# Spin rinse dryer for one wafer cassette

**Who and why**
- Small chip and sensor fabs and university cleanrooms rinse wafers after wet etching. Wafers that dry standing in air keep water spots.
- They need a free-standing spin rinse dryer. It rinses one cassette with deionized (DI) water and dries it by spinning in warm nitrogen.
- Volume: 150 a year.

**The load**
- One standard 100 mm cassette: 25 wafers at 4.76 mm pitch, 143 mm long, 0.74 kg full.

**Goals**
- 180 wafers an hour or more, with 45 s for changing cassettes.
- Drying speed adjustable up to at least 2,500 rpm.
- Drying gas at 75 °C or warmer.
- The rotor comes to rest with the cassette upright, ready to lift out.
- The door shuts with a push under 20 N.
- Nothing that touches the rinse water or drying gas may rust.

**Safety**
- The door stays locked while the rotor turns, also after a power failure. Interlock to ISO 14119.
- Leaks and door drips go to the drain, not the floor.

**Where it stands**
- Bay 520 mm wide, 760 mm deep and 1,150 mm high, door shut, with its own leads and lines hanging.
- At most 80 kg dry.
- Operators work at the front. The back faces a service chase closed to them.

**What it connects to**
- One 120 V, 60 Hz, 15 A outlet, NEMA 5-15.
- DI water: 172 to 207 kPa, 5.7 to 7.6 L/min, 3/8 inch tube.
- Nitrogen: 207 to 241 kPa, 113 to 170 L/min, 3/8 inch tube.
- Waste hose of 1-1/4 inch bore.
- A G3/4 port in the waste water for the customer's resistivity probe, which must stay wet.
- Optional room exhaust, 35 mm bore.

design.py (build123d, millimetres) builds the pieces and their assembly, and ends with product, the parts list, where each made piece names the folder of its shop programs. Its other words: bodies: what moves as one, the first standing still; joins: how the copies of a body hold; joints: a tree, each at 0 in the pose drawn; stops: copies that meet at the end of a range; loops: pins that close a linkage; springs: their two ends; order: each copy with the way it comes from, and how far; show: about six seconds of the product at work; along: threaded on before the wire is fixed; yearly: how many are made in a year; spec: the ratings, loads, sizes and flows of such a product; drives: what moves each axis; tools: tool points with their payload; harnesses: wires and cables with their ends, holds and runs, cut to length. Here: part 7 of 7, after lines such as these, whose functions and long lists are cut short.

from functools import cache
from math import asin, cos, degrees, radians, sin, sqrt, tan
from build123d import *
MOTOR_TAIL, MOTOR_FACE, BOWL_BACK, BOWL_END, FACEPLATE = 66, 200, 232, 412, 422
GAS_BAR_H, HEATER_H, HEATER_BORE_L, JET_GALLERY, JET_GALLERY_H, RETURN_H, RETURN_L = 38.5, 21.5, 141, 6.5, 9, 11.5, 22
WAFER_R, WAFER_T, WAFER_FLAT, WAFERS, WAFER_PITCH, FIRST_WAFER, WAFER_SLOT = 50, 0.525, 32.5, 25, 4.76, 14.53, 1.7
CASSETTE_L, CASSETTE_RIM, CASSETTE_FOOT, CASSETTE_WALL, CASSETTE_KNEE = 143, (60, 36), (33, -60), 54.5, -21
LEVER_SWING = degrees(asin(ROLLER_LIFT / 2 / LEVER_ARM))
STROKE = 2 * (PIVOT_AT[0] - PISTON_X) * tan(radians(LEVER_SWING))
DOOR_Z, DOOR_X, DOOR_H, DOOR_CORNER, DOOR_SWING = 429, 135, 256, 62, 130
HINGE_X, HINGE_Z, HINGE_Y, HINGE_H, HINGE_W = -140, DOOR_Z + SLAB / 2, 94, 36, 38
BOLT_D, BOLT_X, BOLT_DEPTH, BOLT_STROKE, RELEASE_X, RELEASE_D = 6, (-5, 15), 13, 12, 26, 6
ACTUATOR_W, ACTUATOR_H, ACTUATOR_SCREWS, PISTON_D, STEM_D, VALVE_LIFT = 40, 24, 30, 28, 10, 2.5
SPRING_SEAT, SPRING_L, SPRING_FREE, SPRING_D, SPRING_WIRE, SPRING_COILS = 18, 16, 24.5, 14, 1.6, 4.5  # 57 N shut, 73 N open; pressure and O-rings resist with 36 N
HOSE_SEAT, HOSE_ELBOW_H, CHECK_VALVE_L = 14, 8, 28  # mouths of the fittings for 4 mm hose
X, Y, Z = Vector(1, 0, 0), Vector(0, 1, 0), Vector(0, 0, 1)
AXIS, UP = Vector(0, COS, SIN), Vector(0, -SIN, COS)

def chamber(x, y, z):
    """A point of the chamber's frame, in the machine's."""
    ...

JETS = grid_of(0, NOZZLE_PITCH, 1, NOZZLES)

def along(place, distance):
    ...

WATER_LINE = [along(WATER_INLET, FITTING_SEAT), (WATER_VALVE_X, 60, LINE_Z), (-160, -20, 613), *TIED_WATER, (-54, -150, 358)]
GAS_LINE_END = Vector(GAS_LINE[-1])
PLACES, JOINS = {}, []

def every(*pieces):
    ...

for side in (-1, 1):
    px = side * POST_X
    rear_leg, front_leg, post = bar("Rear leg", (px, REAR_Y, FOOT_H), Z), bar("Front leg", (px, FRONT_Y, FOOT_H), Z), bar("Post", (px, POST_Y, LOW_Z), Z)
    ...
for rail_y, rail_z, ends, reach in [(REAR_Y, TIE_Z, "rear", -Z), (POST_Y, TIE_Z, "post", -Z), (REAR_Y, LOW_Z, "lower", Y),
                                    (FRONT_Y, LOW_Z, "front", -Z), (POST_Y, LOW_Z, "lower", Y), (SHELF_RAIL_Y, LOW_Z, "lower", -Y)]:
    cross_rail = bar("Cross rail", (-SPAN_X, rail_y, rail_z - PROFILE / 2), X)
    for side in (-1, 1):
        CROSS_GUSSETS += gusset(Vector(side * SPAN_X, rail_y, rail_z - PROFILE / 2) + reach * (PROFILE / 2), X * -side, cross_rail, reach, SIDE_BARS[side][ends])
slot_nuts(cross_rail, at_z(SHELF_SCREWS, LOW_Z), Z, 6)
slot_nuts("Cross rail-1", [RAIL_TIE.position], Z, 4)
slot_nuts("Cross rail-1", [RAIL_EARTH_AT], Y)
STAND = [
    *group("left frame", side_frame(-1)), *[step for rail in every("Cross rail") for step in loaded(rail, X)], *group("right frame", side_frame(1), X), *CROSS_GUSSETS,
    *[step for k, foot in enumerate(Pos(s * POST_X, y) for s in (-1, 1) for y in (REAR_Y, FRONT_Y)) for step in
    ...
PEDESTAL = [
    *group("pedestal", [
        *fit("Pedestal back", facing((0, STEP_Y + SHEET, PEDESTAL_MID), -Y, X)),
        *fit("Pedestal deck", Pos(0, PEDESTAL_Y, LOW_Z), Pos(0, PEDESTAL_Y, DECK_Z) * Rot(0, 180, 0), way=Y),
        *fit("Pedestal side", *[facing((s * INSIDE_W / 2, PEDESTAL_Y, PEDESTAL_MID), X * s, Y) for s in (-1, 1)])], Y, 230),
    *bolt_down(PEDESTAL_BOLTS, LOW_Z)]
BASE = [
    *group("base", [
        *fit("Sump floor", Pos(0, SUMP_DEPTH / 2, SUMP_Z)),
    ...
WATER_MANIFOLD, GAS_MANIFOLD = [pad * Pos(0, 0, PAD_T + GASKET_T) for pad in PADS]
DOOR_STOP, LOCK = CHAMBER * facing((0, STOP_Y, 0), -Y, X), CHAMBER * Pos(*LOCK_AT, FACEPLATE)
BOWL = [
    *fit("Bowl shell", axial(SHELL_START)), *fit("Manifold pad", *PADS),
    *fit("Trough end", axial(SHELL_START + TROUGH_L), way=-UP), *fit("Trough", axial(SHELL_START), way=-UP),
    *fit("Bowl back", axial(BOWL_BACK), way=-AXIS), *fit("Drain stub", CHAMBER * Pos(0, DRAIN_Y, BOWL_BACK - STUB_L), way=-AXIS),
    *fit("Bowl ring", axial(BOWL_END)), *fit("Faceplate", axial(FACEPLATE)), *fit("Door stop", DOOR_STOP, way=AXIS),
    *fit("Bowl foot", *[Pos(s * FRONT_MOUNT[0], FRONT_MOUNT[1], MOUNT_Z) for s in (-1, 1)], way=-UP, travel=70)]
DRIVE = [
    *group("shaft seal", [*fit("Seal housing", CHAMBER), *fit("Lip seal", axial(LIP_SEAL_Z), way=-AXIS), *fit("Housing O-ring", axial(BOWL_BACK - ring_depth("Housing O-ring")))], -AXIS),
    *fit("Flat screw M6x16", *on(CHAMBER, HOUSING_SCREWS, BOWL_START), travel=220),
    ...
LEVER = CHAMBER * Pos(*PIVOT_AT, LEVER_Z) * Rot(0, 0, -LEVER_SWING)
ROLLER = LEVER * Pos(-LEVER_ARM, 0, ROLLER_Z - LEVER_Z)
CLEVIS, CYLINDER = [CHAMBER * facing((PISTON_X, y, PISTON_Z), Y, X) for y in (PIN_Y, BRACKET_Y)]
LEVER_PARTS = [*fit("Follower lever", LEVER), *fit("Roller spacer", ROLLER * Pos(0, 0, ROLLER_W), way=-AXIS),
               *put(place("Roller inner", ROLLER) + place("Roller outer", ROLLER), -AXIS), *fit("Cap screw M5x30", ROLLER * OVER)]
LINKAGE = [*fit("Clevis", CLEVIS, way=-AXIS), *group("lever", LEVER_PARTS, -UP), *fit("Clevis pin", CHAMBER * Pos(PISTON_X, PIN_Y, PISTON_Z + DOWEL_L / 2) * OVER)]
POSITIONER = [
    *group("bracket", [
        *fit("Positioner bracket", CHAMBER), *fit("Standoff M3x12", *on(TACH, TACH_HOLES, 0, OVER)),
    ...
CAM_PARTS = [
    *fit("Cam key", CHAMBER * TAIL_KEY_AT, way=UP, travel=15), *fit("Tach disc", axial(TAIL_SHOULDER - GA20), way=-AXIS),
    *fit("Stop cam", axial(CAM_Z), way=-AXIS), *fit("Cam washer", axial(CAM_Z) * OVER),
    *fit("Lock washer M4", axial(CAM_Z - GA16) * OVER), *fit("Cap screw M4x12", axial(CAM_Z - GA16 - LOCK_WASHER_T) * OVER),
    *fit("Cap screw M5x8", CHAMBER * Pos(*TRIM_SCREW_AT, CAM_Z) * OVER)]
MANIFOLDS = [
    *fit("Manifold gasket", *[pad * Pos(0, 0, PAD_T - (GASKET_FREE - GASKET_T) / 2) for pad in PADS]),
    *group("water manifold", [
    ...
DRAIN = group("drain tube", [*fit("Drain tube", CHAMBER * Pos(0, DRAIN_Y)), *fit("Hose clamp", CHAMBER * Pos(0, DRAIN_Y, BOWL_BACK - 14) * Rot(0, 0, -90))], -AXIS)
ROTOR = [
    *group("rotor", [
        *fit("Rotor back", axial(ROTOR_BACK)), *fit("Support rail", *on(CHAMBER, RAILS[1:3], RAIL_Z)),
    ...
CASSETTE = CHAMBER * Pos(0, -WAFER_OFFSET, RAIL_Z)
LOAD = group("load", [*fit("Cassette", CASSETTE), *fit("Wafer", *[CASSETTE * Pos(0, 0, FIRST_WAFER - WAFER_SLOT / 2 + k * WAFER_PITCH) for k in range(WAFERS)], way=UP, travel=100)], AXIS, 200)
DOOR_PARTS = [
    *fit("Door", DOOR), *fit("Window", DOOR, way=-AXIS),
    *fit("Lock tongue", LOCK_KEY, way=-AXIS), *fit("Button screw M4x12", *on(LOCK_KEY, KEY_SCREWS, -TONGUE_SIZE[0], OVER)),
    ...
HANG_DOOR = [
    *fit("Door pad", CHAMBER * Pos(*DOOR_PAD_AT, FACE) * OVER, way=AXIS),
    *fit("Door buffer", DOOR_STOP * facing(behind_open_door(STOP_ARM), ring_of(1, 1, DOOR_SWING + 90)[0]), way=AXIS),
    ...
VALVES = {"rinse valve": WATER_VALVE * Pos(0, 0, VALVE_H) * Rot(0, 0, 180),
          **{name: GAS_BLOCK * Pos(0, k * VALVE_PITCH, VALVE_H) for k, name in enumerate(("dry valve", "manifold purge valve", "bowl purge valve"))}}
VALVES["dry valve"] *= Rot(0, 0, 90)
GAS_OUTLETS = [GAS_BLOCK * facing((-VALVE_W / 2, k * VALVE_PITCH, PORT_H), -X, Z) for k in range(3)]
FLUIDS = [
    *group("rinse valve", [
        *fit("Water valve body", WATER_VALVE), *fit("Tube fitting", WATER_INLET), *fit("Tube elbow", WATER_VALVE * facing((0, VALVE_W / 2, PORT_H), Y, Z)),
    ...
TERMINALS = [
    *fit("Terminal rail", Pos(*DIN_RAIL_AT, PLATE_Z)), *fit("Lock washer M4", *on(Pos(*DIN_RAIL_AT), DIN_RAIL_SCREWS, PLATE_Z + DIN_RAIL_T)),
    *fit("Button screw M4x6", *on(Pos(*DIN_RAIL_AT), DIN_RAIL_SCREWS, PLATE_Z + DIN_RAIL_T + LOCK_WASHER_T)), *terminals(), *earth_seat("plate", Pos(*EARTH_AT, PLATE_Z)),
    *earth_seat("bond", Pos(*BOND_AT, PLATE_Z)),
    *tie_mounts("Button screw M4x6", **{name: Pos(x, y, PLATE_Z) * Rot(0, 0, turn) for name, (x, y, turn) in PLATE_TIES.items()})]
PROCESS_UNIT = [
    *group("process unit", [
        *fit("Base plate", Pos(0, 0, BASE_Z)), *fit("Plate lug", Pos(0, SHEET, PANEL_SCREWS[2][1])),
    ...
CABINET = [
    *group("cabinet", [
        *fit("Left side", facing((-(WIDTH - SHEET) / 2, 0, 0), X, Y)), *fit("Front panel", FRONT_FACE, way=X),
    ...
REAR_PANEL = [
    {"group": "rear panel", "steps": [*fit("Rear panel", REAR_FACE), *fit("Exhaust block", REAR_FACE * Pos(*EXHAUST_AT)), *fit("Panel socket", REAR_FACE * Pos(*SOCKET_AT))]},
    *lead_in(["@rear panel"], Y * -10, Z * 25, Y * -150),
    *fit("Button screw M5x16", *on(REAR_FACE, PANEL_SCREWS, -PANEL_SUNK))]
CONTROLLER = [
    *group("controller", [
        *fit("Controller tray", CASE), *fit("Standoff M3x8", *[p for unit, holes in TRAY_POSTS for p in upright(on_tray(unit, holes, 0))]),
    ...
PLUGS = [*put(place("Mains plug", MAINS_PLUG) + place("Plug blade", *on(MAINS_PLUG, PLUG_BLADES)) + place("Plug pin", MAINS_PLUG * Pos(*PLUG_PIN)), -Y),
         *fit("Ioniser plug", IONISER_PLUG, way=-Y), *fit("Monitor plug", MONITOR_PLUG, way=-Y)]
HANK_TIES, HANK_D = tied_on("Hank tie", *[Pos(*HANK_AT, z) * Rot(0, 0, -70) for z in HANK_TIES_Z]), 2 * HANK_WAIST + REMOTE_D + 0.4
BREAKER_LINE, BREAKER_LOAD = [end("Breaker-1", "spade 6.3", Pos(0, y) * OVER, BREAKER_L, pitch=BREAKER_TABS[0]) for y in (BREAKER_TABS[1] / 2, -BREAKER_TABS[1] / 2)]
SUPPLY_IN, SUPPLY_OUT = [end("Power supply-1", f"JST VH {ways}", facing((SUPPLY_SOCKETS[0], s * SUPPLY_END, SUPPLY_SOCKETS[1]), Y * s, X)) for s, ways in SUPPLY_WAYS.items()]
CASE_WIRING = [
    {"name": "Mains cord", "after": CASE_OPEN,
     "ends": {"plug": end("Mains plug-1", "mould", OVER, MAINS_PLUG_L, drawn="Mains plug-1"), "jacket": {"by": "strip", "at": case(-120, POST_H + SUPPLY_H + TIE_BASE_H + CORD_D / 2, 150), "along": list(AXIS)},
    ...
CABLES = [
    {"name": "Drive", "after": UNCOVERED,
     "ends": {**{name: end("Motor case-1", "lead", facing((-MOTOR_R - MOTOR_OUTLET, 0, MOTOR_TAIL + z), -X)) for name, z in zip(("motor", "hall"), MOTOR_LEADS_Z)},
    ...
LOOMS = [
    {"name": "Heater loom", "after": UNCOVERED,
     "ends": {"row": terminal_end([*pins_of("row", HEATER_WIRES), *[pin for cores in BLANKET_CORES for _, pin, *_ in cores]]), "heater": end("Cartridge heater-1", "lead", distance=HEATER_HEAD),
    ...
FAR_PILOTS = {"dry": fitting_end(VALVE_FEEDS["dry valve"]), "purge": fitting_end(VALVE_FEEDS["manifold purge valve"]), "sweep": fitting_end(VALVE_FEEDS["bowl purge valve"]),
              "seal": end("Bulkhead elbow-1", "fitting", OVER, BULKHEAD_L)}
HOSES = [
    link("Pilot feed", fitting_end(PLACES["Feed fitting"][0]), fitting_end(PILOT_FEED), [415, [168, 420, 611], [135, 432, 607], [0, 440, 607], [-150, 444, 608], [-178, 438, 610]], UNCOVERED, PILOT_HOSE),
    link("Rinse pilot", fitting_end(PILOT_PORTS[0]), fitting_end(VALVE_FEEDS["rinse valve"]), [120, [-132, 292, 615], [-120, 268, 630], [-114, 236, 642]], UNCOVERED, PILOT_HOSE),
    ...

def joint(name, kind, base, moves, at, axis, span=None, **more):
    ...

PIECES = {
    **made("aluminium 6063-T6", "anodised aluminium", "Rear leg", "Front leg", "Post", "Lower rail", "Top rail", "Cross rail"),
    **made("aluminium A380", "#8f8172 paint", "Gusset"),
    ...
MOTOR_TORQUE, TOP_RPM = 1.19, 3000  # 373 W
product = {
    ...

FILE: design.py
    "joints": [
        joint("spin", "hinge", "frame", "rotor", chamber(0, 0, MOTOR_FACE), AXIS),
        joint("lock", "slide", "frame", "plunger", along(LOCK, -BOLT_DEPTH), -X, [0, BOLT_STROKE]),
        # The slope keeps the open door on its buffer, and the cassette against the rotor's back
        joint("door", "hinge", "frame", "door", chamber(HINGE_X, 0, HINGE_Z), -UP, [0, DOOR_SWING], after={"lock": BOLT_STROKE}, holds_by=["Lock plunger-1", "Lock tongue-1"]),
        joint("cassette", "slide", "rotor", "cassette", CASSETTE.position, AXIS, [0, 220], after={"lock": BOLT_STROKE, "door": DOOR_SWING}, comes_out=True, holds_by="hand"),
        joint("positioner", "slide", "frame", "piston", CLEVIS.position, -UP, [0, STROKE]),
        joint("follower", "hinge", "frame", "lever", LEVER.position, AXIS, [0, 2 * LEVER_SWING]),
        joint("roller", "hinge", "lever", "roller", ROLLER.position, AXIS),
        *[joint(name, "slide", "frame", f"{name} poppet", top.position, Z, [0, VALVE_LIFT]) for name, top in VALVES.items()]],
    "loops": [{"between": ["lever", "piston"], "type": "slot", "at": list(CLEVIS.position), "axis": list(AXIS), "along": list(Plane(LEVER).x_dir)}],
    "stops": [
        {"joint": "door", "at": 0, "between": ["Door-1", "Door pad-1"]},
        {"joint": "door", "at": DOOR_SWING, "between": ["Door-1", "Door buffer-1"]},
        *[{"joint": "lock", "at": at, "between": ["Lock plunger-1", "Door lock-1"]} for at in (0, BOLT_STROKE)],
        {"joint": "cassette", "at": 0, "between": ["Cassette-1", "Rotor back-1"]},
        # The roller turns the cam until the flat is up. The logic counts from the tach disc's gap, and jogs a rotor that has stopped on the very crest.
        {"joint": "positioner", "at": STROKE, "between": ["Roller outer-1", "Stop cam-1"]},
        *[stop for k, name in enumerate(VALVES, 1) for stop in (
            {"joint": name, "at": 0, "between": [f"Poppet-{k}", "Gas valve block-1" if k > 1 else "Water valve body-1"]},
            {"joint": name, "at": VALVE_LIFT, "between": [f"Poppet-{k}", f"Valve cap-{k}"]})]],
    "springs": [{"copy": f"Valve spring-{k}", "from": [f"{name} poppet", list(along(top, SPRING_SEAT))], "to": ["frame", list(along(top, SPRING_SEAT + SPRING_L))]}
                for k, (name, top) in enumerate(VALVES.items(), 1)],
    # The speed controller brakes the motor. Gas forces are those at 207 and 241 kPa, less the return springs at full stroke and the positioner's friction.
    "drives": [
        {"joint": "spin", "by": ["Motor case-1", "Motor shaft-1"], "rated": MOTOR_TORQUE, "peak": 3.5, "speed": 6 * TOP_RPM, "brake": False},
        {"joint": "positioner", "by": ["Cylinder body-1", "Cylinder rod-1"], "rated": 66, "peak": 83, "speed": 50},
        {"joint": "lock", "by": ["Door lock-1", "Lock plunger-1"], "rated": 2, "peak": 4, "speed": 100},
        *[{"joint": name, "by": [f"Valve cylinder-{k}", f"Poppet-{k}"], "rated": 38, "peak": 56, "speed": 25} for k, name in enumerate(VALVES, 1)]],
    "tools": [{"on": "Rotor back-1", "at": list(along(CASSETTE, CASSETTE_L / 2)), "payload_kg": 0.74}],
    "order": [*STAND, *PEDESTAL, *BASE, *PROCESS_UNIT, *CABINET, *CONTROLLER, *REAR_PANEL, *PLUGS, *HANK_TIES],
    "harnesses": [*CASE_WIRING, *CABLES, *LOOMS, *HOSES],
    "show": [
        {"move": {"lock": BOLT_STROKE}, "seconds": 0.2}, {"move": {"door": DOOR_SWING}, "seconds": 0.8}, {"move": {"cassette": 220}, "seconds": 0.6},
        {"move": {"cassette": 0}, "seconds": 0.6}, {"move": {"door": 0}, "seconds": 0.8}, {"move": {"lock": 0}, "seconds": 0.2},
        {"move": {"rinse valve": VALVE_LIFT, "bowl purge valve": VALVE_LIFT}, "seconds": 0.2}, {"move": {"spin": 360}, "seconds": 1, "steady": True},
        {"move": {"spin": 540, "rinse valve": 0, "manifold purge valve": VALVE_LIFT, "dry valve": VALVE_LIFT}, "seconds": 0.3, "steady": True},
        {"move": {"spin": 1440, "manifold purge valve": 0}, "seconds": 1.4, "steady": True},
        {"move": {"positioner": STROKE, "dry valve": 0}, "seconds": 0.5}, {"move": {"positioner": 0, "bowl purge valve": 0}, "seconds": 0.4}],
    "spec": {
        "grams": 70000,
        "size": [None, None, 1042], "wafer": 100, "rpm": TOP_RPM, "volts": 120, "watts": 1500, "bar": 2.4, "meets": ["DI water", "N2"],
        "range_c": [20, 100],  # in the bowl; the temperature switch holds the gas at about 85
        "wetted": every("Bowl shell", "Bowl back", "Bowl ring", "Trough", "Trough end", "Drain stub", "Drain tube", "Manifold pad", "Manifold gasket", "Seal housing", "Drive plate", "Shaft cap",
                        "Rotor back", "Rotor ring", "Support rail", "Guide rail", "Retaining rod", "Rod sleeve", "Seal carrier", "Door seal", "Window",
                        "Water manifold", "Nozzle", "Swirl core", "Water valve body", "Gas valve block", "Valve cylinder", "Poppet", "Gas manifold"),
        # The cartridge's sheath is so hot only in the gas stream; its unheated head and the manifold stay under the cut-out's 130
        "hot": {"Cartridge heater-1": 470, **dict.fromkeys(every("Blanket heater"), 82)},
        "flows": [
            {"of": "water", "bar": 2.1, "in": list(Vector(WATER_LINE[-1]) * 0.98 + Vector(WATER_LINE[-2]) * 0.02), "out": list(PLACES["Nozzle"][0].position),
             "open": {"rinse valve": VALVE_LIFT}, "shut": {"rinse valve": 0}},
            {"of": "nitrogen", "bar": 2.4, "in": list(GAS_LINE_END), "out": list((GAS_MANIFOLD * Pos(*JETS[-1], JET_GALLERY_H)).position),
             "open": {"dry valve": VALVE_LIFT}, "shut": {"dry valve": 0}},
            *[{"of": "nitrogen", "bar": 2.4, "in": list(GAS_LINE_END), "out": list(along(outlet, HOSE_SEAT / 2)), "open": {name: VALVE_LIFT}, "shut": {name: 0}}
              for name, outlet in zip(list(VALVES)[2:], GAS_OUTLETS[1:])]],
        # At 3,000 rpm the loaded cassette, 0.74 kg at 9 mm from the axis, is flung out with 650 N, and its 45 degree flanks bear on two rails.
        # Each rail also carries 2,050 N of its own mass (65 MPa in all). These forces cancel within the balanced rotor
        "loads": [*[{"on": rail, "newtons": 460, "way": list((X * side - UP).normalized())} for rail, side in zip(every("Support rail"), (-1, 1))],
                  *[{"in": body, "bar": 2.4} for body in every("Water valve body", "Gas valve block", "Water manifold")]],
        "mates": [["Cassette-1", "wafer slots 100", list(along(CASSETTE, FIRST_WAFER)), list(AXIS)], ["Wafer-1", "wafer 100"], ["Tube fitting-4", "G1/4"]]},
}
